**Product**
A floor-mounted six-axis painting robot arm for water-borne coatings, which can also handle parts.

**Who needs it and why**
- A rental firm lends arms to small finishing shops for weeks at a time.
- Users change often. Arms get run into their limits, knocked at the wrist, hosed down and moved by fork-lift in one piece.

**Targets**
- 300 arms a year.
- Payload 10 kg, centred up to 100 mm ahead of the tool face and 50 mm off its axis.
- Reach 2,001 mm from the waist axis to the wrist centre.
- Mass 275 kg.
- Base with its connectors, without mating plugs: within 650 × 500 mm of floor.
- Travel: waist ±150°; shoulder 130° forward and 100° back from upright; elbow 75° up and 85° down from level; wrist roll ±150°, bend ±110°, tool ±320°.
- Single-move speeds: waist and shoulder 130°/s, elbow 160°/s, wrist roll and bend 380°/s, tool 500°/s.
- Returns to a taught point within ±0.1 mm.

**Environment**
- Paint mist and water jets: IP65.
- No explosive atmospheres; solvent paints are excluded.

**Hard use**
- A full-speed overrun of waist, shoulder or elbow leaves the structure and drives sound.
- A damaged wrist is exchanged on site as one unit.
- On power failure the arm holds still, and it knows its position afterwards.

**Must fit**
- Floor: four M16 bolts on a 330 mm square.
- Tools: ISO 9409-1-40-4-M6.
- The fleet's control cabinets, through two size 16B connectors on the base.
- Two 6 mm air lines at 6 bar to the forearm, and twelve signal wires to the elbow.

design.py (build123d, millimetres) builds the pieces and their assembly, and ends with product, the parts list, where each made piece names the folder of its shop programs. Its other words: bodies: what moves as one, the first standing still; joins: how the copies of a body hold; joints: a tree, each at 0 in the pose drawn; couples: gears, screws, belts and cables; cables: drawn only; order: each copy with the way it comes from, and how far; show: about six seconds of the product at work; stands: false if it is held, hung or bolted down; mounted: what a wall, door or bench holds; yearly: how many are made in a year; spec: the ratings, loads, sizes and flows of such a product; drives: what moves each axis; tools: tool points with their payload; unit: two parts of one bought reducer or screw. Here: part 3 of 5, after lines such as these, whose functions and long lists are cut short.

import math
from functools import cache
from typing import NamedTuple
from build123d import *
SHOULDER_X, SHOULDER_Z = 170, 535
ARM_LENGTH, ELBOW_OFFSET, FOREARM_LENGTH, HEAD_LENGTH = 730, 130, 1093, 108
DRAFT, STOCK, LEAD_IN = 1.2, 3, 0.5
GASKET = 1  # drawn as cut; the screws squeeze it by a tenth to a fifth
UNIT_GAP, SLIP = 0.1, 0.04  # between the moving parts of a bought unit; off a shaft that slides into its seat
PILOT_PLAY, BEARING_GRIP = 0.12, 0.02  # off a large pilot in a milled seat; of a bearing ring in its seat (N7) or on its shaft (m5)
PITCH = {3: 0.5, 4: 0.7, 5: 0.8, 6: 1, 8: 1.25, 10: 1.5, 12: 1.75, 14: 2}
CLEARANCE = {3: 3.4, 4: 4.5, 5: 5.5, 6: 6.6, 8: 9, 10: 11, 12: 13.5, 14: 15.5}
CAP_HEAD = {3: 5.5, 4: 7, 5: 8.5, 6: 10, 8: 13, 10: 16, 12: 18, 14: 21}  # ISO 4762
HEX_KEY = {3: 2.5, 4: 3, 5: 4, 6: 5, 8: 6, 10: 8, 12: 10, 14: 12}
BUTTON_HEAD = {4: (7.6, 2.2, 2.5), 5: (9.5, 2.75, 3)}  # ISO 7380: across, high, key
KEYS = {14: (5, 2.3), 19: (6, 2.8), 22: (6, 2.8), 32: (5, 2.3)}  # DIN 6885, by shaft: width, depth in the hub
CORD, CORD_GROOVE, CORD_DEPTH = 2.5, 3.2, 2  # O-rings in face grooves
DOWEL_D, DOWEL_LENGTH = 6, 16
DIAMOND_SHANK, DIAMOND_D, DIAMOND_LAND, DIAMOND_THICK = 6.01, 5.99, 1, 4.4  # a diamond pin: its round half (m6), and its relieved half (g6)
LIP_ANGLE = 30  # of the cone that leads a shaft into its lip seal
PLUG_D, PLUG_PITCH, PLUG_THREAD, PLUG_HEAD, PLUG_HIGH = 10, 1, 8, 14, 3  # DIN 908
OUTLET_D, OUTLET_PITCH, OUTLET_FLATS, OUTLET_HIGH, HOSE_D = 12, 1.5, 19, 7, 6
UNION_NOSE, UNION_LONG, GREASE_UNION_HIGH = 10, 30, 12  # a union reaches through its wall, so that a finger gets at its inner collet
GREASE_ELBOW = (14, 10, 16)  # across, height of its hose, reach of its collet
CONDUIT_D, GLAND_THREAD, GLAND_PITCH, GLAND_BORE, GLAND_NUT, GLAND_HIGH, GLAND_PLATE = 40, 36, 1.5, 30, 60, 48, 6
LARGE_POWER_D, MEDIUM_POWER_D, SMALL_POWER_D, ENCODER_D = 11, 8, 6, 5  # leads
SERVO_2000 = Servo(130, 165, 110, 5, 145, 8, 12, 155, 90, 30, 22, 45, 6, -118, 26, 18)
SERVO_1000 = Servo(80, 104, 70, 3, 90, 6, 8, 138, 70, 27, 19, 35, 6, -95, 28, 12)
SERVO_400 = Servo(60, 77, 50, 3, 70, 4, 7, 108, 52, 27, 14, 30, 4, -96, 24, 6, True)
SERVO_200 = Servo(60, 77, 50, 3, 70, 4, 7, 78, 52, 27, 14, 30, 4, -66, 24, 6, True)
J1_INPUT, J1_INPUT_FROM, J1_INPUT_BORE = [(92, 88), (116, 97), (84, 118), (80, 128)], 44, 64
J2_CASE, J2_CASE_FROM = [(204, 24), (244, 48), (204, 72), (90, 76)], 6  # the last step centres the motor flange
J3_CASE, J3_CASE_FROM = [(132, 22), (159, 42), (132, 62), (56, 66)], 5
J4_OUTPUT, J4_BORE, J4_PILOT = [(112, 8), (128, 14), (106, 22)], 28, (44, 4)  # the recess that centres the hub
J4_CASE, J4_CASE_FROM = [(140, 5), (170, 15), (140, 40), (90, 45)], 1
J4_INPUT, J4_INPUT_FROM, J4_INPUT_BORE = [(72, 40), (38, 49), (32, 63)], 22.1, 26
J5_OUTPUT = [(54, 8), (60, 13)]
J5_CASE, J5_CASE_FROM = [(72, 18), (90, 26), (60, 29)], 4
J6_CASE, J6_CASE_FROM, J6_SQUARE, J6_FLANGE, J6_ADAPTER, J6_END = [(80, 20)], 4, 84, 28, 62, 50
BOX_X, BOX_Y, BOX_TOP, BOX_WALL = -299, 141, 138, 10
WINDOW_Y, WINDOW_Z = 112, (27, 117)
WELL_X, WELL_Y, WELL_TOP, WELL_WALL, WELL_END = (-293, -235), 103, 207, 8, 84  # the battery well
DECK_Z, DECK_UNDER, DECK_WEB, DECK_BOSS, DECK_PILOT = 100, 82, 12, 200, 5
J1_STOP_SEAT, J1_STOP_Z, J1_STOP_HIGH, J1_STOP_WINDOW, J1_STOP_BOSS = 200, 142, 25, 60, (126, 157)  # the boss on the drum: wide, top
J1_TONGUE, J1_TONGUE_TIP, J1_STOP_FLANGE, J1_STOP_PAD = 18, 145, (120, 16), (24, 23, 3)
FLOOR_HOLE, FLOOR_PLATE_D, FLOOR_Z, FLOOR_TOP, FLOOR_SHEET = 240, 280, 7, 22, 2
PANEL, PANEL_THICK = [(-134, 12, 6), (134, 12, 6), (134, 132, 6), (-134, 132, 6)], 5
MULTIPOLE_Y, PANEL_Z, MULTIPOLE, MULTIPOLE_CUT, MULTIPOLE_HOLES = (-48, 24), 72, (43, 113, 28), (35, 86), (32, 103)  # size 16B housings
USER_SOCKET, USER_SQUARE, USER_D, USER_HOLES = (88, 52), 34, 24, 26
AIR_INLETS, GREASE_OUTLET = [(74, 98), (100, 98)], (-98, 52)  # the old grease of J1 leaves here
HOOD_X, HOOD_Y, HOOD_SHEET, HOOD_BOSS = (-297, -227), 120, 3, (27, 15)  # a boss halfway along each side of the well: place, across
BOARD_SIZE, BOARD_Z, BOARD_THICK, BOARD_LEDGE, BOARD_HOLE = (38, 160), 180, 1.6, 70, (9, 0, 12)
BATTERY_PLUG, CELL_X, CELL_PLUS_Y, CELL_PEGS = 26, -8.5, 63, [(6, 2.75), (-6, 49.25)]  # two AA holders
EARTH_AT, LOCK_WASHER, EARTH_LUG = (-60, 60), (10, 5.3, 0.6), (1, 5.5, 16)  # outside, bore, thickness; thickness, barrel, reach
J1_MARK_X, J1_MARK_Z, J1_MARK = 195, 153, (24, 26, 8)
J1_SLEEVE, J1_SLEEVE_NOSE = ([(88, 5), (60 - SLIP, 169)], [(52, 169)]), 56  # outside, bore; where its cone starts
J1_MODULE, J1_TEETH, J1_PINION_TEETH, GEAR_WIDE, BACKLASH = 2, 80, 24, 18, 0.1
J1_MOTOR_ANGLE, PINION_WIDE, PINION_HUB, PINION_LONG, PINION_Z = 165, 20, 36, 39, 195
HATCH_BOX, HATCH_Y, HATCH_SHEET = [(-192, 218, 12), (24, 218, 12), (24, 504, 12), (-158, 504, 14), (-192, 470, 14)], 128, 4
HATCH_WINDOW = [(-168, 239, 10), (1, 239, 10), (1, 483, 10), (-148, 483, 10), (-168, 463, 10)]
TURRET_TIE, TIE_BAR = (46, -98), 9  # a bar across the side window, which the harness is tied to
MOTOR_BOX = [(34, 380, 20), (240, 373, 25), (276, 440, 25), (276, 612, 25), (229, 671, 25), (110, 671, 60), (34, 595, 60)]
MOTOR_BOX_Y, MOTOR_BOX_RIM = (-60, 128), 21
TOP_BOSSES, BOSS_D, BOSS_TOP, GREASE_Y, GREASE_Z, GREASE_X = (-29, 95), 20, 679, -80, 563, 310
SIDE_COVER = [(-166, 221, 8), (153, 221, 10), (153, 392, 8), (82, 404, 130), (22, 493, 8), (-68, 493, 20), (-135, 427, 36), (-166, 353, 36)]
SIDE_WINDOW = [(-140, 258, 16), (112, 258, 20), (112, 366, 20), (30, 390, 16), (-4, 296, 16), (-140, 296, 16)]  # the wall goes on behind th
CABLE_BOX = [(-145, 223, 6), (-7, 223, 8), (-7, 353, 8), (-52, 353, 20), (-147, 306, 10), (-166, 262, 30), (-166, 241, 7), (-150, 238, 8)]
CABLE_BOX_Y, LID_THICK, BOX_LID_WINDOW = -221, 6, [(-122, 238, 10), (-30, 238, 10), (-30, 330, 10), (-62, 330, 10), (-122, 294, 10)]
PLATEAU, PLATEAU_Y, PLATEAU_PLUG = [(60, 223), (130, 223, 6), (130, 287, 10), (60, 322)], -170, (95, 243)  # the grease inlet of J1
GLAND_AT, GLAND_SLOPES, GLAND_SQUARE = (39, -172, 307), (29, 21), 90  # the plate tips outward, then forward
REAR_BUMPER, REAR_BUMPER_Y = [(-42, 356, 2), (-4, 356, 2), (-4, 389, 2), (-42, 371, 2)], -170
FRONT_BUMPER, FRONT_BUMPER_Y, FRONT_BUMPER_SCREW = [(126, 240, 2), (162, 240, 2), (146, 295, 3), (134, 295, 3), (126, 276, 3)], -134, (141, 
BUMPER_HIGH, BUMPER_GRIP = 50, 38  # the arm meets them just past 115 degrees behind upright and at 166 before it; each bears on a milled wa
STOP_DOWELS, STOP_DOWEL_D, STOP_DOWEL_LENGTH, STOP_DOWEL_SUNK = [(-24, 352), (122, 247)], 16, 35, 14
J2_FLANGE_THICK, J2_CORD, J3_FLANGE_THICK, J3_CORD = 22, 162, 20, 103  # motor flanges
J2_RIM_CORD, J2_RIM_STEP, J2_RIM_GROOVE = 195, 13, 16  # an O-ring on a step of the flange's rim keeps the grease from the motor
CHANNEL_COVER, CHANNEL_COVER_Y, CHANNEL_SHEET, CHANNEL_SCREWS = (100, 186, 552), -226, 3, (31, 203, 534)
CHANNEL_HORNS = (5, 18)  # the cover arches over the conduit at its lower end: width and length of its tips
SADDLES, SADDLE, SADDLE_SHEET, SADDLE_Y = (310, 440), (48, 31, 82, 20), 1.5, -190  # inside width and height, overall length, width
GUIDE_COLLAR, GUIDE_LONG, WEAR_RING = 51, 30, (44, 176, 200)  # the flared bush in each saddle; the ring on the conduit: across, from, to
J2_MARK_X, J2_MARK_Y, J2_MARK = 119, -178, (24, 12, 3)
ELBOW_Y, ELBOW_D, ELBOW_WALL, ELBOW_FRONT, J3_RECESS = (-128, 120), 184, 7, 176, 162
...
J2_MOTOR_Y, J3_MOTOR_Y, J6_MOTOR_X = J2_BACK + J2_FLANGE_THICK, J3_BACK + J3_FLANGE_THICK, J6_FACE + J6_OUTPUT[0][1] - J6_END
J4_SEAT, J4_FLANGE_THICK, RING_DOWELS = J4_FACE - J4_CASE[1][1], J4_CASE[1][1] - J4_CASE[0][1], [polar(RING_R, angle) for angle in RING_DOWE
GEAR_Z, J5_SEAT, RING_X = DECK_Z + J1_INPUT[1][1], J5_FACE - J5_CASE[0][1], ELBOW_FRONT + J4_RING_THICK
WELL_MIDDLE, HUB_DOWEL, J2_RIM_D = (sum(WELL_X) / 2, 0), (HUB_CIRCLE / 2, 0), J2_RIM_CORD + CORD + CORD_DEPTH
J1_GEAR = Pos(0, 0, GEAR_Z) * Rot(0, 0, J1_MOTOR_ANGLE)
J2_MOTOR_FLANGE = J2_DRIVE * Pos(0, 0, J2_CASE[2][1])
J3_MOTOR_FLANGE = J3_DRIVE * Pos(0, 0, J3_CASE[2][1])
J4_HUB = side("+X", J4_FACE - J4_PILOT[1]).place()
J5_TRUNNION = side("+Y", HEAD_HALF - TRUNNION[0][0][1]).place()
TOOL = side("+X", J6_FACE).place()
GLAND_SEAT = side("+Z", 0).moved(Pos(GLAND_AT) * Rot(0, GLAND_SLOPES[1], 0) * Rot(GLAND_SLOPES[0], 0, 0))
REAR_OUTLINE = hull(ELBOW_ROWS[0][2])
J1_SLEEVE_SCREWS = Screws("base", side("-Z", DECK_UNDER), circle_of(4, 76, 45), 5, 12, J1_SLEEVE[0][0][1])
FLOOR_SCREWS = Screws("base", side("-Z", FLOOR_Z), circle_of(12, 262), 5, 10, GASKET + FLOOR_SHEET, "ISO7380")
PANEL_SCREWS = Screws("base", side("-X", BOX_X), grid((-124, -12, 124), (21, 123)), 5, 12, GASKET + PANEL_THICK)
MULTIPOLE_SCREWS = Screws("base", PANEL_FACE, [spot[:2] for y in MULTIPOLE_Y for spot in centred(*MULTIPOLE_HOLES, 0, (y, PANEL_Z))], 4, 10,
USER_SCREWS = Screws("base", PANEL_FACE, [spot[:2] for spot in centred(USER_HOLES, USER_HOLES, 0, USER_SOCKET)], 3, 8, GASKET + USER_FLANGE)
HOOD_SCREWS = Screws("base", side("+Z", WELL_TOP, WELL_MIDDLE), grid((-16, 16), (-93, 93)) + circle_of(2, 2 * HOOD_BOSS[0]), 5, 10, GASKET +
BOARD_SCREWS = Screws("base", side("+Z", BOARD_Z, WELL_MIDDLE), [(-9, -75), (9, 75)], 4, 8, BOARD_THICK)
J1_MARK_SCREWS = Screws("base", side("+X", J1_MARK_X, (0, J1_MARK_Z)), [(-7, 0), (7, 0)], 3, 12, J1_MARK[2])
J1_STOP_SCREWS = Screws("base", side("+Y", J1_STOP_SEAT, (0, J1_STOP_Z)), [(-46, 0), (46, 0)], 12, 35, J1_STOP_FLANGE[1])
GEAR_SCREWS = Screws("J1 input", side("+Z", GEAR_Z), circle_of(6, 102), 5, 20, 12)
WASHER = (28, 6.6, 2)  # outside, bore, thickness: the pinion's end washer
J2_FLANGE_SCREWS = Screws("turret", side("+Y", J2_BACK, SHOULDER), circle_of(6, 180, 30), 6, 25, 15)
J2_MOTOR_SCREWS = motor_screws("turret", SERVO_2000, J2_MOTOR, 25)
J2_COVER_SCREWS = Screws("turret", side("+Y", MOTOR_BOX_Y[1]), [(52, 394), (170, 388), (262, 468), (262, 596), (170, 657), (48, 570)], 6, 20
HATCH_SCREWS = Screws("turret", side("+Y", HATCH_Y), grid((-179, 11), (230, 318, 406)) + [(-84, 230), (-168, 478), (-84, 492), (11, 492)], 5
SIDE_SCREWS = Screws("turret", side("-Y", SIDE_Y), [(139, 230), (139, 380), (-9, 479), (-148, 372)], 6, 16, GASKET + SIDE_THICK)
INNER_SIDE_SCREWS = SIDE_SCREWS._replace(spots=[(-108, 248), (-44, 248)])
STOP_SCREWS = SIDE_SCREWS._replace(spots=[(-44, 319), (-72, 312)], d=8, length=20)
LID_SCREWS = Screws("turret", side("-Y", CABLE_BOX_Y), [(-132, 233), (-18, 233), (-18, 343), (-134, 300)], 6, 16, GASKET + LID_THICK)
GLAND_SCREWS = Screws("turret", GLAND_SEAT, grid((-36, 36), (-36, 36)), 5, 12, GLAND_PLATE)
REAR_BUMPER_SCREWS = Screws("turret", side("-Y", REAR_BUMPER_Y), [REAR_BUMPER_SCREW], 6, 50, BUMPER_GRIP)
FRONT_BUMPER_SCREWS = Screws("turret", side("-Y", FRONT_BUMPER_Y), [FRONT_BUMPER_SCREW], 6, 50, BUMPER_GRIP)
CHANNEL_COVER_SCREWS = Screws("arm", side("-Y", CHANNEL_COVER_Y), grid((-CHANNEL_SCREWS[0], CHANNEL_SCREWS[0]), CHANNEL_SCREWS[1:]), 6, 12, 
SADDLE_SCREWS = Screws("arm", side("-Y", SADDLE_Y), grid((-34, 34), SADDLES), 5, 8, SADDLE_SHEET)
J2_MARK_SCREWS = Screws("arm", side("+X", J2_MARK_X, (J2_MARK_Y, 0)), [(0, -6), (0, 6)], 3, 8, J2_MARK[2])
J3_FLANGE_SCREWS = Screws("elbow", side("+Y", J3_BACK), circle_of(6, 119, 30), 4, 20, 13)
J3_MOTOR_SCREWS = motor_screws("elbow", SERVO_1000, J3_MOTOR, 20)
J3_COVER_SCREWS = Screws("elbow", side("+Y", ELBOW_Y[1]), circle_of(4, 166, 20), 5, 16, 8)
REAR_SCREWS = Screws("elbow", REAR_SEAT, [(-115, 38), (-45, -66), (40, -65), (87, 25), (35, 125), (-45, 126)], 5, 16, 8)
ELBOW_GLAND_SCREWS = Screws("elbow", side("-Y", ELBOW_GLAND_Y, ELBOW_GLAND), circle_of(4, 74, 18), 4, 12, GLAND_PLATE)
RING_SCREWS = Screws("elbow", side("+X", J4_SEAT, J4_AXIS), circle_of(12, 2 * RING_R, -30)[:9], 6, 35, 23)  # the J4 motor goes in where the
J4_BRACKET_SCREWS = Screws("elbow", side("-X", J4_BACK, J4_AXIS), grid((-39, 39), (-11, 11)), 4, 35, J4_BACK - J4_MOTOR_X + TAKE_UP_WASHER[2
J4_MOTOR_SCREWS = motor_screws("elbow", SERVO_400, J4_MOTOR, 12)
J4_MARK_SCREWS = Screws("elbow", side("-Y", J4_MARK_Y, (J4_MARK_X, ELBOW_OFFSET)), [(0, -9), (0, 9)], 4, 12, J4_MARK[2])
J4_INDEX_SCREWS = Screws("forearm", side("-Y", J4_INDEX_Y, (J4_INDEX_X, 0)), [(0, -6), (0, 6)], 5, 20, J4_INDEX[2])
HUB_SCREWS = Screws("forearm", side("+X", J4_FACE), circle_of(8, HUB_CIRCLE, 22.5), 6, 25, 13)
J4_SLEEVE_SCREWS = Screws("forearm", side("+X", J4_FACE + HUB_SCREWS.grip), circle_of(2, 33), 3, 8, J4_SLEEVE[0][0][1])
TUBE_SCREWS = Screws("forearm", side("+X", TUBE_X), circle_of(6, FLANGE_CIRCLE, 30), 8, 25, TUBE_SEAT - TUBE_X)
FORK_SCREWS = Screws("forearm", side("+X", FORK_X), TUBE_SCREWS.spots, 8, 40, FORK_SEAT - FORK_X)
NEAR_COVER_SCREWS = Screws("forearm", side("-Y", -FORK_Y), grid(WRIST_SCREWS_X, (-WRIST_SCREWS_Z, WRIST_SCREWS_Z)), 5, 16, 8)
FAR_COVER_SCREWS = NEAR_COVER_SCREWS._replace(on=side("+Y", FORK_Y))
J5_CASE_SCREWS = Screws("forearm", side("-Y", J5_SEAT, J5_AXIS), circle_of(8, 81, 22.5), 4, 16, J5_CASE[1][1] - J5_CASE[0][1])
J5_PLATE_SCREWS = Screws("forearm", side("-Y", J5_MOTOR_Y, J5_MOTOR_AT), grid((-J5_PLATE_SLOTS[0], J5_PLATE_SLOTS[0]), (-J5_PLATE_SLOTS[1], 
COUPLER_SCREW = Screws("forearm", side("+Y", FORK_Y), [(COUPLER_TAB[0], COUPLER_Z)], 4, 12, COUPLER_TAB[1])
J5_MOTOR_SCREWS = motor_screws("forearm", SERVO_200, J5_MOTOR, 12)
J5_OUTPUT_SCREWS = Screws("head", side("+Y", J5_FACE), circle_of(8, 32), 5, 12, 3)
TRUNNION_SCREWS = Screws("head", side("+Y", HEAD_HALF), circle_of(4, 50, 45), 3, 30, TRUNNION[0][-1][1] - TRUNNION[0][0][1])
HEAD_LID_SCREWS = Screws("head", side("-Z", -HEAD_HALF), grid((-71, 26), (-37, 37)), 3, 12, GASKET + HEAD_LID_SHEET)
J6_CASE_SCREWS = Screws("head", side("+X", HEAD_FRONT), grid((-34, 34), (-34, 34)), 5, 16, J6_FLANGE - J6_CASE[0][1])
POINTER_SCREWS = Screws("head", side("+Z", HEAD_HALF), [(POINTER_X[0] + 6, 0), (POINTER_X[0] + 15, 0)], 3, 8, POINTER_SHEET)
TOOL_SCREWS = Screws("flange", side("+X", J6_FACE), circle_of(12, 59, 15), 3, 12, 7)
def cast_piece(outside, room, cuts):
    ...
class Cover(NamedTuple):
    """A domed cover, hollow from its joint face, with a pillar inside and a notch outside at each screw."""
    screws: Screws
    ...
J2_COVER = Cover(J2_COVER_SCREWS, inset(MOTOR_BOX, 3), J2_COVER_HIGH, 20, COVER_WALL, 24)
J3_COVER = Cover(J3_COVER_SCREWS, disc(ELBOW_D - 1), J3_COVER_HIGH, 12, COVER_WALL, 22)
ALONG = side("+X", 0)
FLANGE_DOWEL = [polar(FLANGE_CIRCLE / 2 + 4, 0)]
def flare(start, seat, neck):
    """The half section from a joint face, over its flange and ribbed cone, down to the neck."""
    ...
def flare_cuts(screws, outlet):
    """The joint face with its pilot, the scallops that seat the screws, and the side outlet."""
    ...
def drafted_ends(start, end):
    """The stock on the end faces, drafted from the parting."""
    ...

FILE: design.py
@cache
def tube_outside():
    with BuildPart() as tube:
        revolve(*lathe_sketch(ALONG, flare(TUBE_X, TUBE_SEAT, TUBE_D) + [(TUBE_D / 2, FORK_X - 40, 14), (FLANGE_D / 2 - 6, FORK_X - 22, 10), (FLANGE_D / 2, FORK_X - 12, 8),
                                                                       (FLANGE_D / 2, FORK_X + 10), (0, FORK_X + 10)]))
        add(drafted_ends(TUBE_X, FORK_X + SPIGOT_HIGH), mode=Mode.INTERSECT)
    return tube.part


@cache
def tube_room():
    with BuildPart() as room:
        revolve(*lathe_sketch(ALONG, [(0, TUBE_X - 6), (TUBE_BORE / 2, TUBE_X - 6), (TUBE_BORE / 2, FORK_X - 30), (NECK_BORE / 2, FORK_X - 10), (NECK_BORE / 2, FORK_X + 10), (0, FORK_X + 10)]))
    return room.part


def zero_holes(x):
    flat = side("-Y", 1 - FLANGE_D / 2)
    return [pocket(flat, centred(*GAUGE_FLAT, 4.5, (FORK_X, 0)), 0, 2), zero_line(flat, GAUGE_FLAT[0] - 2, (FORK_X, 0), 1.5), tap(flat, grid([x], (-8, 8)), 4, 7)]


def tube_cuts():
    end = side("+X", FORK_X + SPIGOT_HIGH)
    return [*flare_cuts(TUBE_SCREWS, TUBE_OUTLET), *zero_holes(FORK_X - 7), pocket(J4_INDEX_SCREWS.on.lifted(-0.5), centred(2 * J4_INDEX[0], 50, 6.5), 0, 4),
            face(end, disc(FLANGE_D + 4)), outside(end, disc(SPIGOT_D - PILOT_PLAY), SPIGOT_HIGH, 38), groove(FORK_SCREWS.on, FLANGE_CORD), FORK_SCREWS.tapped(), ream(FORK_SCREWS.on, FLANGE_DOWEL, DOWEL_D, 8)]


def make_extension_tube():
    return cast_piece(tube_outside(), tube_room(), tube_cuts())


@cache
def fork_outside():
    with BuildPart() as fork:
        add(mound(side("+Y", 0), inset(FORK_SIDE, -0.5), FORK_Y + 2, 0, FORK_Y + 2))
        revolve(*lathe_sketch(ALONG, flare(FORK_X, FORK_SEAT, NECK_D) + [(NECK_D / 2, FORK_SIDE[1][0]), (0, FORK_SIDE[1][0])]))
        add(mound(side("+Y", 0), NECK_PAD, NECK_PAD_Y, 0, NECK_PAD_Y))
        add(drafted_ends(FORK_X, 1200), mode=Mode.INTERSECT)
        # a pocket in each cheek
        for way, y in (("+Y", -FORK_Y - STOCK), ("-Y", FORK_Y + STOCK)):
            add(mound(side(way, y), rectangle(THROAT_X + 4, FOREARM_LENGTH - 54, -41, 41, 8), FORK_Y + STOCK - CHEEK_Y - 8, 4, draft=3), mode=Mode.SUBTRACT)
    return fork.part


@cache
def fork_room():
    """The bores of the neck and of J5, and the motor's room with two feeding ribs and two ledges for its plate"""
    rear, (_, wall, blend), front, *_ = inset(FORK_SIDE[:2] + [(THROAT_X - 1, -59, 14), (THROAT_X - 1, 59, 14)] + FORK_SIDE[-2:], 7, 6)
    half = [rear, FORK_FEED, (FORK_FEED_TOE, wall, blend), front]
    with BuildPart() as room:
        extrude(sketch(side("+Y", -FORK_Y - 2), FORK_ROOM), 2 * FORK_Y + 4)
        extrude(sketch(side("+Y", FORK_RIM - FORK_Y), half + [(x, -z, radius) for x, z, radius in half[::-1]]), 2 * (FORK_Y - FORK_RIM))
        for x in (-J5_PLATE_SLOTS[0], J5_PLATE_SLOTS[0]):
            extrude(sketch(side("+Y", J5_MOTOR_Y - 2, J5_MOTOR_AT), centred(J5_LEDGE[0], 120, 0, (x, 0))), J5_LEDGE[1], mode=Mode.SUBTRACT)
        revolve(*lathe_sketch(ALONG, [(0, FORK_X - 6), (TUBE_BORE / 2, FORK_X - 6), (TUBE_BORE / 2 + 2, FORK_SEAT + 40), (NECK_BORE / 2, FORK_SEAT + 88), (NECK_BORE / 2, 800), (0, 800)]))
        extrude(sketch(side("+Y", -NECK_D / 2), centred(TIE_BAR, TIE_BAR, 3, FORK_TIE)), NECK_D, mode=Mode.SUBTRACT)
        seats = [(J5_CASE[1][0] - 2, J5_SEAT - 2), (J5_CASE[0][0] - 4, 0), (J5_BEARING[1] - 5, FORK_Y + 2)]
        revolve(*lathe_sketch(side("+Y", 0, J5_AXIS), stepped(seats, start=-FORK_Y - 2)))
    return room.part


def fork_throat():
    """The gap between the cheeks, which a core of its own forms."""
    return prism(side("+Z", -70), rectangle(THROAT_X, 1200, -CHEEK_Y, CHEEK_Y, 8), 140)


def fork_cuts():
    near, far = side("-Y", -FORK_Y, J5_AXIS), side("+Y", FORK_Y, J5_AXIS)
    return [
        *flare_cuts(FORK_SCREWS, FORK_OUTLET), *zero_holes(FORK_X + 7),
        face(NEAR_COVER_SCREWS.on, inset(FORK_SIDE, -3), STOCK), NEAR_COVER_SCREWS.tapped(), sink(near, [(0, 0)], J5_CASE[1][0] + 2, FORK_Y + J5_SEAT),
        J5_CASE_SCREWS.tapped(), pocket(J5_PLATE_SCREWS.on, centred(J5_PLATE[0] + 8, J5_PLATE[1] + 6, 7), 0, 3), J5_PLATE_SCREWS.tapped(J5_LEDGE[1] - 2),
        face(FAR_COVER_SCREWS.on, inset(FORK_SIDE, -3), STOCK), FAR_COVER_SCREWS.tapped(), COUPLER_SCREW.tapped(), bore(far, J5_BEARING[1], FORK_Y - CHEEK_Y + 1),
        bore(J5_CASE_SCREWS.on, J5_CASE[0][0], -J5_SEAT - CHEEK_Y + 1), zero_dot(side("+Z", FORK_SIDE[-2][1] - 0.5), (FOREARM_LENGTH, CHEEK_Y + 5))]


def make_wrist_fork():
    return cast_piece(fork_outside().cut(fork_throat()), fork_room(), fork_cuts())


WRIST_COVER = Cover(NEAR_COVER_SCREWS, inset(FORK_SIDE, 1.2), WRIST_COVER_HIGH, 14, WRIST_COVER_WALL, 20)


def make_wrist_cover():
    return WRIST_COVER.part()


# ================================================================ turned pieces
UPRIGHT = side("+Z", 0)


def turned(section, cuts=()):
    with BuildPart() as piece:
        revolve(*lathe_sketch(UPRIGHT, section))
        machine(cuts)
    return piece.part


def grooved(blank, root, start, end):
    with BuildPart() as piece:
        add(blank)
        revolve(*lathe_sketch(UPRIGHT, rectangle(root / 2, root / 2 + 2 * CORD_DEPTH, start, end)), mode=Mode.SUBTRACT)
    return piece.part


def seal_track(section, d, end, nose, stock=0):
    """The section with a cone from the diameter nose up to the land d, at that end of the land which enters a lip seal."""
    r, cone = d / 2 + stock, (d / 2 + stock - nose / 2) / math.tan(math.radians(LIP_ANGLE))
    return [((nose / 2, end) if z == end else (r, round(end + math.copysign(cone, z - end), 2))) if math.dist((radius, z), (d / 2, end)) < 1
            else (r if abs(radius - d / 2) < 1e-3 else radius, z) for radius, z in section]


def keyway(shaft, length):
    wide, deep = KEYS[shaft]
    return pocket(UPRIGHT.lifted(length), rectangle(0, shaft / 2 + deep, -wide / 2, wide / 2), length)


def gear_sketch(on, module, teeth):
    """Involute teeth of 20 degrees; the first is centred on x."""
    pitch, pressure = module * teeth / 2, math.radians(20)
    base, tip, root = pitch * math.cos(pressure), pitch + module, pitch - 1.25 * module

    def half_angle(radius):
        roll = math.acos(min(base / radius, 1))
        return math.degrees((math.pi * module / 2 - BACKLASH) / (2 * pitch) + math.tan(pressure) - pressure - math.tan(roll) + roll)

    radii, edges = [max(base, root), pitch, tip], []
    for k in range(teeth):
        middle = 360 * k / teeth
        rise, fall = ([on.at(*polar(r, middle + way * half_angle(r))) for r in radii] for way in (-1, 1))
        feet = [on.at(*polar(root, middle + angle)) for angle in (-half_angle(root), half_angle(root), 360 / teeth - half_angle(root))]
        edges += [Edge.make_three_point_arc(*rise), Edge.make_three_point_arc(rise[2], on.at(*polar(tip, middle)), fall[2]), Edge.make_three_point_arc(*fall), Edge.make_line(*feet[1:])]
        edges += [Edge.make_line(feet[0], rise[0]), Edge.make_line(fall[0], feet[1])] if base > root else []
    return Face(Wire(edges))


def toothed(blank, teeth, wide):
    """The blank with its tooth gaps hobbed."""
    with BuildPart() as gear:
        add(blank)
        extrude(Face(sketch(UPRIGHT, disc(J1_MODULE * (teeth + 4))).outer_wire(), [gear_sketch(UPRIGHT, J1_MODULE, teeth).outer_wire()]), wide, mode=Mode.SUBTRACT, clean=False)
    return gear.part


def gear_section(stock=0):
    return stepped([(J1_MODULE * (J1_TEETH + 2), GEAR_WIDE)], [(J1_INPUT[2][0] + SLIP - 2 * stock, GEAR_WIDE)], chamfer=LEAD_IN)

def gear_cuts():
    return within(J1_GEAR, [GEAR_SCREWS.sunk(GEAR_WIDE - GEAR_SCREWS.grip), GEAR_SCREWS.clear()])


def make_j1_centre_gear():
    return toothed(turned(gear_section(), gear_cuts()), J1_TEETH, GEAR_WIDE)


def pinion_section(stock=0):
    return stepped([(J1_MODULE * (J1_PINION_TEETH + 2), PINION_WIDE), (PINION_HUB, PINION_LONG)], [(SERVO_2000.shaft - 2 * stock, PINION_LONG)], chamfer=LEAD_IN)


def make_j1_pinion():
    return toothed(turned(pinion_section(), [keyway(SERVO_2000.shaft, PINION_LONG)]), J1_PINION_TEETH, PINION_WIDE)


J1_SLEEVE_AT = Pos(0, 0, DECK_UNDER - J1_SLEEVE[0][0][1])
J1_SLEEVE_SECTION = seal_track(stepped(*J1_SLEEVE, chamfer=0.8), *J1_SLEEVE[0][1], J1_SLEEVE_NOSE)


def j1_sleeve_cuts():
    return within(J1_SLEEVE_AT, [J1_SLEEVE_SCREWS.clear()])


def make_j1_cable_sleeve():
    return turned(J1_SLEEVE_SECTION, j1_sleeve_cuts())


def motor_flange_section(rim, servo, case):
    """One bore sits on the reducer's spigot and the other takes the motor's: both are turned in one chucking."""
    thick = rim[-1][1]
    return stepped([(d - PILOT_PLAY, z) for d, z in rim], [(case[3][0], thick - servo.pilot_high - 0.5), (servo.pilot, thick)], chamfer=LEAD_IN)


J2_FLANGE_SECTION = motor_flange_section([(J2_CASE[2][0], J2_RIM_STEP), (J2_RIM_D, J2_FLANGE_THICK)], SERVO_2000, J2_CASE)
J3_FLANGE_SECTION = motor_flange_section([(J3_CASE[2][0], J3_FLANGE_THICK)], SERVO_1000, J3_CASE)
J2_FLANGE_GROOVE = (J2_RIM_D - 2 * CORD_DEPTH, J2_RIM_GROOVE, J2_RIM_GROOVE + CORD_GROOVE)  # root, from, to


def motor_flange_cuts(place, thick, own, motor, cord):
    return [groove(UPRIGHT.flipped(), cord), *within(place, [own.sunk(thick - own.grip), own.clear(), motor.tapped()])]


def j2_flange_cuts():
    """A cross hole leads from the turret's grease plug into the reducer."""
    grease = drill(side("+X", SHOULDER_X + J2_CASE[2][0] / 2), [(GREASE_Y, GREASE_Z)], 6, 72)
    return motor_flange_cuts(J2_MOTOR_FLANGE, J2_FLANGE_THICK, J2_FLANGE_SCREWS, J2_MOTOR_SCREWS, J2_CORD) + within(J2_MOTOR_FLANGE, [grease])


def j3_flange_cuts():
    return motor_flange_cuts(J3_MOTOR_FLANGE, J3_FLANGE_THICK, J3_FLANGE_SCREWS, J3_MOTOR_SCREWS, J3_CORD)


def make_j2_motor_flange():
    return grooved(turned(J2_FLANGE_SECTION, j2_flange_cuts()), *J2_FLANGE_GROOVE)


def make_j3_motor_flange():
    return turned(J3_FLANGE_SECTION, j3_flange_cuts())


HUB_PILOT, HUB_BORE, HUB_SHOULDER = J4_PILOT[0] - SLIP, J4_SLEEVE[0][1][0] + SLIP, HUB_X - J4_HUB.position.X
HUB_GROOVE_SIZES = (HUB_RELIEF[0], HUB_SHOULDER - HUB_RELIEF[1], HUB_SHOULDER)  # root, from, to


def hub_section(stock=0):
    outer = [(HUB_PILOT + 2 * stock, J4_FACE), (J4_SEAL[0], HUB_X), (FLANGE_D, TUBE_X), (SPIGOT_D - PILOT_PLAY, TUBE_X + SPIGOT_HIGH)]
    inner = [(HUB_BORE - 2 * stock, J4_FACE + HUB_SCREWS.grip), (HUB_RECESS, TUBE_X + SPIGOT_HIGH)]
    plain = stepped(*([(d, x - J4_HUB.position.X) for d, x in steps] for steps in (outer, inner)), chamfer=LEAD_IN + stock / 2)
    return seal_track(plain, J4_SEAL[0], J4_PILOT[1], HUB_NOSE, stock)


def hub_cuts():
    return within(J4_HUB, [HUB_SCREWS.clear(), J4_SLEEVE_SCREWS.tapped(), TUBE_SCREWS.tapped(TUBE_X - HUB_X), groove(TUBE_SCREWS.on, FLANGE_CORD),
                           ream(TUBE_SCREWS.on, FLANGE_DOWEL, DOWEL_D, 8), ream(HUB_SCREWS.on.flipped(), [HUB_DOWEL], DOWEL_D, DOWEL_LENGTH / 2),
                           pocket(J4_INDEX_SCREWS.on, centred(30, 50, 6.5), 0, 3), J4_INDEX_SCREWS.tapped()])


def make_j4_hub():
    return grooved(turned(hub_section(), hub_cuts()), *HUB_GROOVE_SIZES)


J4_SLEEVE_AT = J4_SLEEVE_SCREWS.seat.flipped().place()
J4_SLEEVE_SECTION = stepped(*J4_SLEEVE, chamfer=LEAD_IN)


def j4_sleeve_cuts():
    return within(J4_SLEEVE_AT, [J4_SLEEVE_SCREWS.clear()])


def make_j4_cable_sleeve():
    return turned(J4_SLEEVE_SECTION, j4_sleeve_cuts())


TRUNNION_SECTION = seal_track(stepped(*TRUNNION, chamfer=LEAD_IN), J5_SEAL[0], TRUNNION[0][0][1], TRUNNION_NOSE)


def trunnion_cuts():
    return within(J5_TRUNNION, [groove(TRUNNION_SCREWS.on.flipped(), TRUNNION_CORD), TRUNNION_SCREWS.clear(True)])


def make_j5_trunnion():
    return turned(TRUNNION_SECTION, trunnion_cuts())


TOOL_SECTION = stepped(*TOOL_FLANGE, chamfer=LEAD_IN)
TOOL_PORT = UPRIGHT.lifted(TOOL_FLANGE[1][1][1])


def tool_flange_cuts():
    front = UPRIGHT.lifted(TOOL_FLANGE[0][1][1])
    return [*within(TOOL, [TOOL_SCREWS.sunk(TOOL_FLANGE[0][0][1] - TOOL_SCREWS.grip, 6), TOOL_SCREWS.clear()]),
            tap(front, circle_of(4, TOOL_CIRCLE, 45), TOOL_SCREW, 10), ream(front, [(0, TOOL_CIRCLE / 2)], TOOL_DOWEL, 7), *port(TOOL_PORT, [(0, 0)], 10),
            groove(UPRIGHT.flipped(), TOOL_CORD), *within(TOOL, [zero_dot(side("+Z", TOOL_FLANGE[0][1][0] / 2), (POINTER_X[1] - 4, 0))])]


def make_tool_flange():
    return turned(TOOL_SECTION, tool_flange_cuts())


def pulley_tips(teeth):
    return teeth * BELT_PITCH / math.pi - 2 * PITCH_LINE


def pulley_section(teeth, shaft):
    return stepped([(round(pulley_tips(teeth) + 5), PULLEY_FLANGE), (round(pulley_tips(teeth), 2), PULLEY_WIDE)], [(shaft, PULLEY_WIDE)], chamfer=0.3)


def pulley_set_screw(teeth):
    """The face from which the set screw goes in, at the floor of a tooth gap."""
    return side("+Y", pulley_tips(teeth) / 2 - TOOTH_DEEP, (0, (PULLEY_WIDE + PULLEY_FLANGE) / 2)).moved(Rot(0, 0, round(teeth / 4) * 360 / teeth - 90))


def pulley_cuts(teeth, shaft):
    floor, top = pulley_tips(teeth) / 2 - TOOTH_DEEP, UPRIGHT.lifted(PULLEY_WIDE)
    gap = rectangle(floor, floor + 7, -TOOTH_WIDE / 2, TOOTH_WIDE / 2, TOOTH_WIDE / 2)
    return [*[pocket(top, turned_by(gap, 360 * k / teeth), PULLEY_WIDE - PULLEY_FLANGE) for k in range(teeth)],
            tap(pulley_set_screw(teeth), [(0, 0)], 4, floor - shaft / 2 + 1.5, TOOTH_DEEP + 0.5)]


def pulley(teeth, shaft):
    return turned(pulley_section(teeth, shaft), pulley_cuts(teeth, shaft) + [keyway(shaft, PULLEY_WIDE)])


def make_motor_pulley():
    return pulley(SMALL_TEETH, SERVO_400.shaft)


def make_reducer_pulley():
    return pulley(LARGE_TEETH, J4_INPUT[2][0])


# ================================================================ milled pieces
def milled(on, corners, thick, cuts):
    """A block that reaches thick down from a side."""
    with BuildPart() as piece:
        extrude(sketch(on.flipped(), corners), thick)
        machine(cuts)
    return piece.part


def ring_cuts():
    front, rear, under_heads = side("+X", RING_X, J4_AXIS), side("-X", ELBOW_FRONT, J4_AXIS), RING_SCREWS.grip - J4_FLANGE_THICK
    return [bore(front, J4_SEAL[1], RING_X - J4_SEAL_BACK), RING_SCREWS.sunk(J4_RING_THICK - under_heads), RING_SCREWS._replace(on=rear.flipped(), grip=under_heads).clear(),
            sink(side("+X", J4_SEAL_BACK, J4_AXIS), [(0, 0)], J4_OUTPUT[0][0] + 3, J4_SEAL_BACK - J4_FACE + 1),
            bore(rear, J4_CASE[0][0], J4_CASE[0][1] - 0.5), ream(rear, RING_DOWELS[1:], DOWEL_D, DOWEL_LENGTH / 2),
            pocket(J4_MARK_SCREWS.on, centred(J4_RING_THICK + 16, 50, 6.5), 0, 4), J4_MARK_SCREWS.tapped()]


def make_j4_ring():
    return milled(side("+X", RING_X), hull(J4_RING), J4_RING_THICK, ring_cuts())


def bracket_cuts():
    """Its screw holes are oversize, so that it slides to tension the belt."""
    front, rear, legs_high = side("+X", J4_BACK), side("-X", J4_MOTOR_X), J4_BACK - J4_MOTOR_X - J4_BRACKET_WEB
    return [pocket(front, rectangle(-J4_BRACKET_LEGS, J4_BRACKET_LEGS, 90, 166, 6.5), legs_high), pocket(front, rectangle(-56, 56, 32, 108, 6.5), legs_high),
            bore(rear, SERVO_400.pilot, J4_BRACKET_WEB + 1, J4_MOTOR_AT), sink(rear, [J4_AXIS], J4_SLEEVE[0][1][0] + 6, J4_BRACKET_WEB + 1),
            J4_MOTOR_SCREWS.tapped(J4_BRACKET_WEB), drill(rear, [(y, z + ELBOW_OFFSET) for y, z in J4_BRACKET_SCREWS.spots], J4_BRACKET_PLAY, J4_BACK - J4_MOTOR_X + 0.5)]


def make_j4_motor_bracket():
    return milled(side("+X", J4_BACK), J4_BRACKET, J4_BACK - J4_MOTOR_X, bracket_cuts())


HEAD_SIDE = [(HEAD_REAR, -HEAD_HALF, 3), (HEAD_FRONT, -HEAD_HALF), (HEAD_FRONT, HEAD_HALF), (HEAD_REAR, HEAD_HALF, HEAD_ROUND)]


def head_cuts():
    under, near, far, front = HEAD_LID_SCREWS.on, side("-Y", -HEAD_HALF), TRUNNION_SCREWS.on, J6_CASE_SCREWS.on
    return [pocket(under, HEAD_ROOM, HEAD_HALF + HEAD_ROOM_TOP), HEAD_LID_SCREWS.tapped(), POINTER_SCREWS.tapped(),
            pocket(front, centred(J6_ADAPTER + ADAPTER_PLAY, J6_ADAPTER + ADAPTER_PLAY, 10), HEAD_FRONT - J6_MOTOR_X + 8), J6_CASE_SCREWS.tapped(),
            *(Cut("undercut", side("-Z", low), rectangle(rear, ahead, LEAD_WAY_Y - LEAD_WAY_CUTTER, LEAD_WAY_Y, LEAD_WAY_CUTTER / 2), LEAD_WAY_CUTTER, top - low) for rear, ahead, low, top in LEAD_WAYS),
            pocket(front, rectangle(-SOCKET_WAY[0] / 2, SOCKET_WAY[0] / 2, -SOCKET_WAY[1], 6 - J6_ADAPTER / 2, 3.2), HEAD_FRONT - HEAD_ROOM[1][0] + 1),
            bore(near, J5_OUTPUT[0][0], HEAD_HALF + J5_FACE), groove(J5_OUTPUT_SCREWS.on.flipped(), J5_OUTPUT_CORD), J5_OUTPUT_SCREWS.clear(True),
            zero_dot(POINTER_SCREWS.on, (0, HEAD_HALF - 5), 0),
            bore(far, TRUNNION[0][0][0] + SLIP, 11), TRUNNION_SCREWS.tapped(), J5_OUTPUT_SCREWS.sunk(7)]


def make_tilting_housing():
    return milled(side("+Y", HEAD_HALF), HEAD_SIDE, 2 * HEAD_HALF, head_cuts())


HEAD_LID, HEAD_LID_TOP = rectangle(HEAD_REAR + 3, 42, 1 - HEAD_HALF, HEAD_HALF - 1, 5), HEAD_LID_SCREWS.seat.lifted(LID_CROWN_HIGH)


def head_lid_cuts():
    inside = HEAD_LID_SCREWS.on.lifted(GASKET).flipped()
    return [outside(HEAD_LID_TOP, LID_CROWN, LID_CROWN_HIGH, 16), HEAD_LID_SCREWS.clear(), pocket(inside, inset(LID_CROWN, LID_WALL), HEAD_LID_SHEET + LID_CROWN_HIGH - LID_WALL)]


def make_head_lid():
    return milled(HEAD_LID_TOP, HEAD_LID, HEAD_LID_SHEET + LID_CROWN_HIGH, head_lid_cuts())


def bumper_cuts(screws):
    return [screws.sunk(BUMPER_HIGH - BUMPER_GRIP), screws.clear()]


def make_rear_bumper():
    return milled(REAR_BUMPER_SCREWS.on.lifted(BUMPER_HIGH), REAR_BUMPER, BUMPER_HIGH, bumper_cuts(REAR_BUMPER_SCREWS))


def make_front_bumper():
    return milled(FRONT_BUMPER_SCREWS.on.lifted(BUMPER_HIGH), FRONT_BUMPER, BUMPER_HIGH, bumper_cuts(FRONT_BUMPER_SCREWS))


# ================================================================ flat and bent pieces
class Plate(NamedTuple):
    """A piece that is cut from sheet. It lies on a side; windows are cut with it, and cuts are drilled afterwards."""
    on: Side
    corners: list
    thick: float
    windows: list
    cuts: list = []

    def part(self):
        with BuildPart() as plate:
            extrude(sketch(self.on, self.corners), self.thick)
            extrude([sketch(self.on, window) for window in self.windows], self.thick, mode=Mode.SUBTRACT)
            machine(self.cuts)
        return plate.part


def holes(screws):
    return [disc(CLEARANCE[screws.d], spot) for spot in screws.spots]


def gasket(screws, corners, window):
    return Plate(screws.on, corners, GASKET, holes(screws) + [window])


def through(on, spots, d, pitch, thick):
    return tap(on.lifted(thick), spots, d, thick + 2 * pitch, pitch=pitch)


FLOOR_GASKET = gasket(FLOOR_SCREWS, disc(FLOOR_PLATE_D), disc(FLOOR_HOLE + 4))
FLOOR_PLATE = Plate(FLOOR_SCREWS.on.lifted(GASKET), disc(FLOOR_PLATE_D), FLOOR_SHEET, holes(FLOOR_SCREWS))
PANEL_GASKET = gasket(PANEL_SCREWS, PANEL, rectangle(-WINDOW_Y, WINDOW_Y, *WINDOW_Z, 10))
CONNECTOR_PLATE = Plate(PANEL_SCREWS.on.lifted(GASKET), PANEL, PANEL_THICK,
                        holes(PANEL_SCREWS) + [centred(*MULTIPOLE_CUT, 2, (y, PANEL_Z)) for y in MULTIPOLE_Y] + [disc(USER_D, USER_SOCKET)],
                        [MULTIPOLE_SCREWS.tapped(PANEL_THICK), USER_SCREWS.tapped(PANEL_THICK), through(PANEL_SCREWS.on.lifted(GASKET), AIR_INLETS + [GREASE_OUTLET], OUTLET_D, OUTLET_PITCH, PANEL_THICK)])
HOOD_FLANK = [(HOOD_BOSS[0] + u, v, 4) for u, v in ((0, 2 - WELL_Y), (0, -12), (6, -6), (6, 6), (0, 12), (0, WELL_Y - 2))]
HOOD_GASKET = gasket(HOOD_SCREWS, HOOD_FLANK + turned_by(HOOD_FLANK, 180), centred(WELL_X[1] - WELL_X[0] - 2 * WELL_WALL, 2 * WELL_END, 6))
SIDE_GASKET = Plate(SIDE_SCREWS.on, SIDE_COVER, GASKET, holes(SIDE_SCREWS) + holes(INNER_SIDE_SCREWS) + holes(STOP_SCREWS)
                    + [SIDE_WINDOW, disc(PLUG_D, PLATEAU_PLUG), *(disc(STOP_DOWEL_D + 0.5, spot) for spot in STOP_DOWELS)])
LID_GASKET = gasket(LID_SCREWS, CABLE_BOX, BOX_LID_WINDOW)
BOX_LID = Plate(LID_SCREWS.on.lifted(GASKET), CABLE_BOX, LID_THICK, holes(LID_SCREWS))
TURRET_GLAND_PLATE = Plate(GLAND_SEAT, centred(GLAND_SQUARE, GLAND_SQUARE, 6), GLAND_PLATE, holes(GLAND_SCREWS), [through(GLAND_SEAT, [(0, 0)], GLAND_THREAD, GLAND_PITCH, GLAND_PLATE)])
ELBOW_GLAND_PLATE = Plate(ELBOW_GLAND_SCREWS.on, disc(ELBOW_GLAND_D), GLAND_PLATE, holes(ELBOW_GLAND_SCREWS), [through(ELBOW_GLAND_SCREWS.on, [(0, 0)], GLAND_THREAD, GLAND_PITCH, GLAND_PLATE)])
HATCH_GASKET = gasket(HATCH_SCREWS, inset(HATCH_BOX, 3), HATCH_WINDOW)
J1_HATCH = Plate(HATCH_SCREWS.on.lifted(GASKET), HATCH_GASKET.corners, HATCH_SHEET, holes(HATCH_SCREWS))
J2_COVER_GASKET = gasket(J2_COVER_SCREWS, J2_COVER.corners, inset(MOTOR_BOX, MOTOR_BOX_RIM + 3, 12))
CHANNEL_FLANK = [(CHANNEL_COVER[0] / 2 - across, CHANNEL_COVER[1] - down, r) for across, down, r in ((CHANNEL_HORNS[0], 0, 15), (*CHANNEL_HORNS, 2), (0, CHANNEL_HORNS[1], 2))] + [(CHANNEL_COVER[0] / 2, CHANNEL_COVER[2], 6)]
CHANNEL_PLATE = Plate(CHANNEL_COVER_SCREWS.on, CHANNEL_FLANK + [(-u, v, r) for u, v, r in CHANNEL_FLANK[::-1]], CHANNEL_SHEET, holes(CHANNEL_COVER_SCREWS))
J3_COVER_GASKET = gasket(J3_COVER_SCREWS, J3_COVER.corners, disc(J3_MOUTH))
REAR_GASKET = gasket(REAR_SCREWS, REAR_OUTLINE, inset(REAR_OUTLINE, REAR_RIM))

WRIST_GASKET = gasket(NEAR_COVER_SCREWS, WRIST_COVER.corners, [(792, -31, 8), (822, -43, 8), (1060, -43, 8), (1078, -50, 8), (1106, -50, 8), (1146, -22, 20), (1146, 22, 20), (1106, 50, 8), (1078, 50, 8), (1060, 43, 8), (822, 43, 8), (792, 31, 8)])
J5_MOTOR_PLATE = Plate(J5_PLATE_SCREWS.on, centred(*J5_PLATE[:2], 6), J5_PLATE[2],
                       [centred(CLEARANCE[4] + SLOT_TRAVEL, CLEARANCE[4] + 0.5, 2.4, spot) for spot in J5_PLATE_SCREWS.spots] + [disc(SERVO_200.pilot + 0.3)],
                       [through(J5_PLATE_SCREWS.on, J5_MOTOR_SCREWS.spots, 4, PITCH[4], J5_PLATE[2])])
J1_STOP_FLANK = [(J1_TONGUE / 2, J1_TONGUE_TIP, 2), (J1_TONGUE / 2, J1_STOP_SEAT, 10), (J1_STOP_FLANGE[0] / 2, J1_STOP_SEAT, 2), (J1_STOP_FLANGE[0] / 2, J1_STOP_SEAT + J1_STOP_FLANGE[1], 4)]
J1_STOP = Plate(side("+Z", J1_STOP_Z - J1_STOP_HIGH / 2), J1_STOP_FLANK + [(-u, v, r) for u, v, r in J1_STOP_FLANK[::-1]], J1_STOP_HIGH, [], [J1_STOP_SCREWS.clear()])
STOP_PAD_PLATE = Plate(UPRIGHT, centred(*J1_STOP_PAD[:2], 2), J1_STOP_PAD[2], [])
HEAD_GASKET = gasket(HEAD_LID_SCREWS, HEAD_LID, HEAD_ROOM)


def marker(screws, corners, thick):
    """A zero marker: its V notch is read against the mark on the next link."""
    return Plate(screws.on, corners, thick, [], [screws.clear()])


def notched(long, wide, ahead):
    """A block that ends so far ahead of its screws, with a V in that end."""
    return [(ahead - long, -wide / 2), (ahead, -wide / 2), (ahead, -1.5), (ahead - 2, 0), (ahead, 1.5), (ahead, wide / 2), (ahead - long, wide / 2)]


J1_MARKER = marker(J1_MARK_SCREWS, turned_by(notched(J1_MARK[1], J1_MARK[0], J1_MARK[1] / 2), 90), J1_MARK_SCREWS.grip)
J2_MARKER = marker(J2_MARK_SCREWS, [(-6, -12), (6, -12), (6, -1.5), (4, 0), (6, 1.5), (6, 12), (-6, 12)], J2_MARK[2])
J4_MARKER = marker(J4_MARK_SCREWS, notched(*J4_MARK[:2], J4_MARK[0] / 2), J4_MARK[2])
J4_INDEX_BLOCK = marker(J4_INDEX_SCREWS, turned_by(notched(*J4_INDEX[:2], J4_INDEX_X - HUB_X), 180), J4_INDEX[2])


def bent(on, path, thick, wide):
    """A strip that is bent along its middle line, at an inner radius of one thickness, and reaches wide from a side."""
    points, flanks = [Vector(*p) for p in path], []
    for way in (1, -1):
        flank = []
        for k, point in enumerate(points):
            come, go = (points[max(k, 1)] - points[max(k, 1) - 1]).normalized(), (points[min(k + 1, len(path) - 1)] - points[min(k + 1, len(path) - 1) - 1]).normalized()
            corner, turn = point + Z.cross(come + go) * (way * thick / 2 / (1 + come.dot(go))), round(come.cross(go).Z)
            flank.append((corner.X, corner.Y, abs(turn) * thick * (1.5 - 0.5 * way * turn)))
        flanks += flank[::way]
    return prism(on, flanks, wide)


HOOD_TOP = WELL_TOP + GASKET + HOOD_SHEET
HOOD_PATH = [(y * (HOOD_Y - HOOD_SHEET / 2), z) for y, z in ((-1, BOX_TOP + 1), (-1, HOOD_TOP - HOOD_SHEET / 2), (1, HOOD_TOP - HOOD_SHEET / 2), (1, BOX_TOP + 1))]
SADDLE_PATH = [(way * u, v) for way in (-1, 1) for u, v in [(SADDLE[2] / 2, SADDLE_SHEET / 2), ((SADDLE[0] + SADDLE_SHEET) / 2, SADDLE_SHEET / 2), ((SADDLE[0] + SADDLE_SHEET) / 2, SADDLE[1] + SADDLE_SHEET / 2)][::-way]]
POINTER_PATH = [(POINTER_X[0], HEAD_HALF + POINTER_SHEET / 2), (POINTER_X[1], HEAD_HALF + POINTER_SHEET / 2), (POINTER_X[1], POINTER_TIP)]


def make_battery_hood():
    with BuildPart() as hood:
        add(bent(side("+X", HOOD_X[0]), HOOD_PATH, HOOD_SHEET, HOOD_X[1] - HOOD_X[0]))
        machine([HOOD_SCREWS.holes()])
    return hood.part


def make_conduit_saddle():
    with BuildPart() as saddle:
        add(bent(side("+Y", -SADDLE[3] / 2), SADDLE_PATH, SADDLE_SHEET, SADDLE[3]))
        machine([sink(UPRIGHT.lifted(SADDLE_SHEET), [(x, 0) for x in {x for x, _ in SADDLE_SCREWS.spots}], CLEARANCE[SADDLE_SCREWS.d], SADDLE_SHEET)])
    return saddle.part


def make_j6_pointer():
    with BuildPart() as pointer:
        add(bent(side("+Y", -POINTER_WIDE / 2), POINTER_PATH, POINTER_SHEET, POINTER_WIDE))
        machine([POINTER_SCREWS.holes()])
    return pointer.part


BATTERY_BOARD = Plate(UPRIGHT, centred(*BOARD_SIZE, 6), BOARD_THICK, [disc(4.3, spot) for spot in BOARD_SCREWS.spots] + [disc(BOARD_HOLE[2], BOARD_HOLE[:2])]
                      + [disc(2.64, (CELL_X + way * across, way * (CELL_PLUS_Y - along))) for way in (-1, 1) for across, along in CELL_PEGS])


def make_floor_gasket():
    return FLOOR_GASKET.part()


def make_floor_plate():
    return FLOOR_PLATE.part()


def make_connector_gasket():
    return PANEL_GASKET.part()


def make_connector_plate():
    return CONNECTOR_PLATE.part()


def make_hood_gasket():
    return HOOD_GASKET.part()


def make_side_gasket():
    return SIDE_GASKET.part()


def make_lid_gasket():
    return LID_GASKET.part()


def make_cable_box_lid():
    return BOX_LID.part()


def make_turret_gland_plate():
    return TURRET_GLAND_PLATE.part()


def make_elbow_gland_plate():
    return ELBOW_GLAND_PLATE.part()


def make_hatch_gasket():
    return HATCH_GASKET.part()


def make_j1_hatch():
    return J1_HATCH.part()


def make_j2_cover_gasket():
    return J2_COVER_GASKET.part()


def make_channel_cover():
    return CHANNEL_PLATE.part()


def make_j3_cover_gasket():
    return J3_COVER_GASKET.part()


def make_rear_gasket():
    return REAR_GASKET.part()


def make_wrist_gasket():
    return WRIST_GASKET.part()


def make_j5_motor_plate():
    return J5_MOTOR_PLATE.part()


def make_head_gasket():
    return HEAD_GASKET.part()


def make_j1_stop():
    return J1_STOP.part()


def make_j1_stop_pad():
    return STOP_PAD_PLATE.part()


def make_j1_marker():
    return J1_MARKER.part()


def make_j2_marker():
    return J2_MARKER.part()


def make_j4_marker():
    return J4_MARKER.part()


def make_j4_index():
    return J4_INDEX_BLOCK.part()


def make_battery_board():
    return BATTERY_BOARD.part()


# ================================================================ bought parts, modelled simply
def hexagon(flats):
    return [polar(flats / math.sqrt(3), 60 * k) for k in range(6)]


def with_socket(section, key, top, deep):
    return turned(section, [pocket(UPRIGHT.lifted(top), hexagon(key), deep)])


@cache
def make_screw(standard, d, length):
    tip = min(0.6, 0.12 * d)
    shank = [(0, -length), (d / 2 - tip, -length), (d / 2, tip - length), (d / 2, 0)]
    if standard == "ISO4762":
        r = CAP_HEAD[d] / 2
        return with_socket(shank + [(r, 0), (r, 0.9 * d), (r - 0.09 * d, d), (0, d)], HEX_KEY[d], d, 0.55 * d)
    across, high, key = BUTTON_HEAD[d]
    return with_socket(shank + [(across / 2, 0), (across / 2, 0.15 * high), (0.4 * across, 0.62 * high), (0.22 * across, high), (0, high)], key, high, 0.6 * high)


def make_set_screw(length):
    return with_socket([(0, -length), (1.55, -length), (2, 0.45 - length), (2, 0), (0, 0)], 2, 0, 1.9)


def make_dowel():
    return turned(stepped([(DOWEL_D, DOWEL_LENGTH)], chamfer=LEAD_IN))


def make_diamond_pin():
    """Its round half is pressed in. The other is relieved along x, so that it only clocks a piece that a pilot or a round dowel centres."""
    tip, land = UPRIGHT.lifted(DOWEL_LENGTH), math.sqrt(DIAMOND_D ** 2 - DIAMOND_LAND ** 2) / 2
    relief = [(DIAMOND_THICK / 2, 0), (DIAMOND_LAND / 2, land), (DOWEL_D, DOWEL_D), (DOWEL_D, -DOWEL_D), (DIAMOND_LAND / 2, -land)]
    with BuildPart() as pin:
        revolve(*lathe_sketch(UPRIGHT, stepped([(DIAMOND_SHANK, DOWEL_LENGTH)], chamfer=LEAD_IN)))
        machine([outside(tip, disc(DIAMOND_D), DOWEL_LENGTH / 2)])
        machine([pocket(tip, turned_by(relief, angle), DOWEL_LENGTH / 2) for angle in (0, 180)])
    return pin.part


def make_stop_dowel():
    return turned(stepped([(STOP_DOWEL_D, STOP_DOWEL_LENGTH)], chamfer=STOP_DOWEL_D / 10))


def make_end_washer():
    return turned(stepped([(WASHER[0], WASHER[2])], [WASHER[1:]]))


def make_lock_washer():
    """DIN 6798 A, pressed flat and without its teeth"""
    return turned(stepped([(LOCK_WASHER[0], LOCK_WASHER[2])], [LOCK_WASHER[1:]]))


def make_captive_washer():
    """ISO 10673 N. Its screw's thread is rolled after it is put on, and keeps it; the bore is drawn clear of that thread"""
    return turned(stepped([(TAKE_UP_WASHER[0], TAKE_UP_WASHER[2])], [TAKE_UP_WASHER[1:]]))


def make_earth_lug():
    """A ring with a crimp barrel toward its +x."""
    (across, hole, _), (thick, barrel, reach) = LOCK_WASHER, EARTH_LUG
    with BuildPart() as lug:
        extrude(sketch(UPRIGHT, hull([(0, 0, across / 2), (reach - barrel, 0, barrel / 2 - 0.5)])), thick)
        extrude(sketch(side("-X", reach), disc(barrel, (0, barrel / 2 + 0.2))), reach / 2)
        machine([sink(UPRIGHT.lifted(thick), [(0, 0)], hole, thick)])
    return lug.part


def make_screw_plug():
    return with_socket(stepped([(PLUG_D, 0), (PLUG_HEAD, PLUG_HIGH)], start=-PLUG_THREAD, chamfer=LEAD_IN), 5, PLUG_HIGH, 5)


def union(high, cuts=()):
    """A bulkhead union that takes a hose of 6 at its inner end."""
    with BuildPart() as fitting:
        revolve(*lathe_sketch(UPRIGHT, stepped([(UNION_NOSE, -PLUG_THREAD), (OUTLET_D, 0), (OUTLET_FLATS - 4, high)], start=-UNION_LONG, chamfer=0.4)))
        extrude(sketch(UPRIGHT, hexagon(OUTLET_FLATS)), high - 2)
        machine([sink(UPRIGHT.lifted(high), [(0, 0)], HOSE_D, high + UNION_LONG), *cuts])
    return fitting.part


def make_air_fitting():
    return union(OUTLET_HIGH + 1)


GREASE_UNION_PORT = port(UPRIGHT.lifted(GREASE_UNION_HIGH), [(0, 0)], 10)


def make_grease_union():
    return union(GREASE_UNION_HIGH, GREASE_UNION_PORT)


def make_grease_elbow():
    """It swivels on its taper thread, and takes a hose of 6 from its +x."""
    across, high, reach = GREASE_ELBOW
    mouth = side("+X", reach, (0, high))
    with BuildPart() as elbow:
        revolve(*lathe_sketch(UPRIGHT, stepped([(PLUG_D, 0), (across - 2, high + across / 2)], start=-PLUG_THREAD, chamfer=LEAD_IN)))
        extrude(sketch(UPRIGHT, hexagon(across)), 4)
        extrude(sketch(mouth, disc(UNION_NOSE)), -reach)
        machine([sink(mouth, [(0, 0)], HOSE_D, reach), sink(UPRIGHT.flipped().lifted(PLUG_THREAD), [(0, 0)], HOSE_D - 1, PLUG_THREAD + high + 1)])
    return elbow.part


def make_conduit_guide():
    """A split bush with flared mouths; its collars lie on both sides of the saddle."""
    inner, waist, collar, half = CONDUIT_D / 2 + 1, SADDLE[0] / 2 - 0.1, GUIDE_COLLAR / 2, SADDLE[3] / 2 + 0.3
    end = [(waist, half), (collar, half), (collar, GUIDE_LONG / 2), (inner + 3, GUIDE_LONG / 2), (inner, GUIDE_LONG / 2 - 7, 12)]
    return turned(end + [(r, -z, *radius) for r, z, *radius in end[::-1]])


def make_lead_grommet():
    return turned(stepped([(TRUNNION[1][0][0] + GROMMET_SQUEEZE, GROMMET_Y[1] - GROMMET_Y[0])], chamfer=GROMMET_SQUEEZE / 2 + LEAD_IN),
                  [sink(UPRIGHT.flipped(), [(x, -z)], d, GROMMET_Y[1] - GROMMET_Y[0]) for (x, z), d in zip(GROMMET_LEADS, (SMALL_POWER_D, ENCODER_D))])


def make_lead_coupler():
    """Two keyed sockets for the harness on the inner side and two for the J6 leads on the outer side, all in its rear face."""
    (tab_x, tab_high), rear = COUPLER_TAB, side("-X", COUPLER_X[0], (0, COUPLER_Z))
    with BuildPart() as coupler:
        extrude(sketch(rear, rectangle(*COUPLER_Y, -COUPLER_WIDE / 2, COUPLER_WIDE / 2, 2)), COUPLER_X[0] - COUPLER_X[1])
        extrude(sketch(COUPLER_SCREW.on, rectangle(COUPLER_X[1] - 2, tab_x + 6, COUPLER_Z - 7, COUPLER_Z + 7)), tab_high)
        machine([sink(rear, grid((HARNESS_Y, LOOP_Y), (-COUPLER_PITCH / 2, COUPLER_PITCH / 2)), COUPLER_PITCH - 2, 8), COUPLER_SCREW.holes()])
    return coupler.part


def make_eyebolt():
    """DIN 580 M8"""
    with BuildPart() as eye:
        revolve(*lathe_sketch(UPRIGHT, [(0, -13), (3.4, -13), (4, -12.4), (4, 0), (10, 0), (10, 3), (6, 7), (0, 7)]))
        add(Solid.make_torus(14, 4, Plane.YZ.shift_origin((0, 0, 19))))
    return eye.part


def o_ring(bore):
    return Solid.make_torus((bore + CORD) / 2, CORD / 2)


def lip_seal(shaft, seat, wide):
    """A steel-cased ring in its seat. Its back is z = 0, and its lip and open side point to +z, toward what it keeps out."""
    r, out = shaft / 2, seat / 2
    return turned([(r + 1.5, 0), (out - LEAD_IN, 0), (out, LEAD_IN), (out, wide), (out - 1.5, wide), (out - 1.5, 1.5), (r + 2.5, 1.5), (r + 2.5, wide - 1), (r + 0.8, wide - 1), (r, wide - 2), (r, wide - 3), (r + 1.5, 2)])
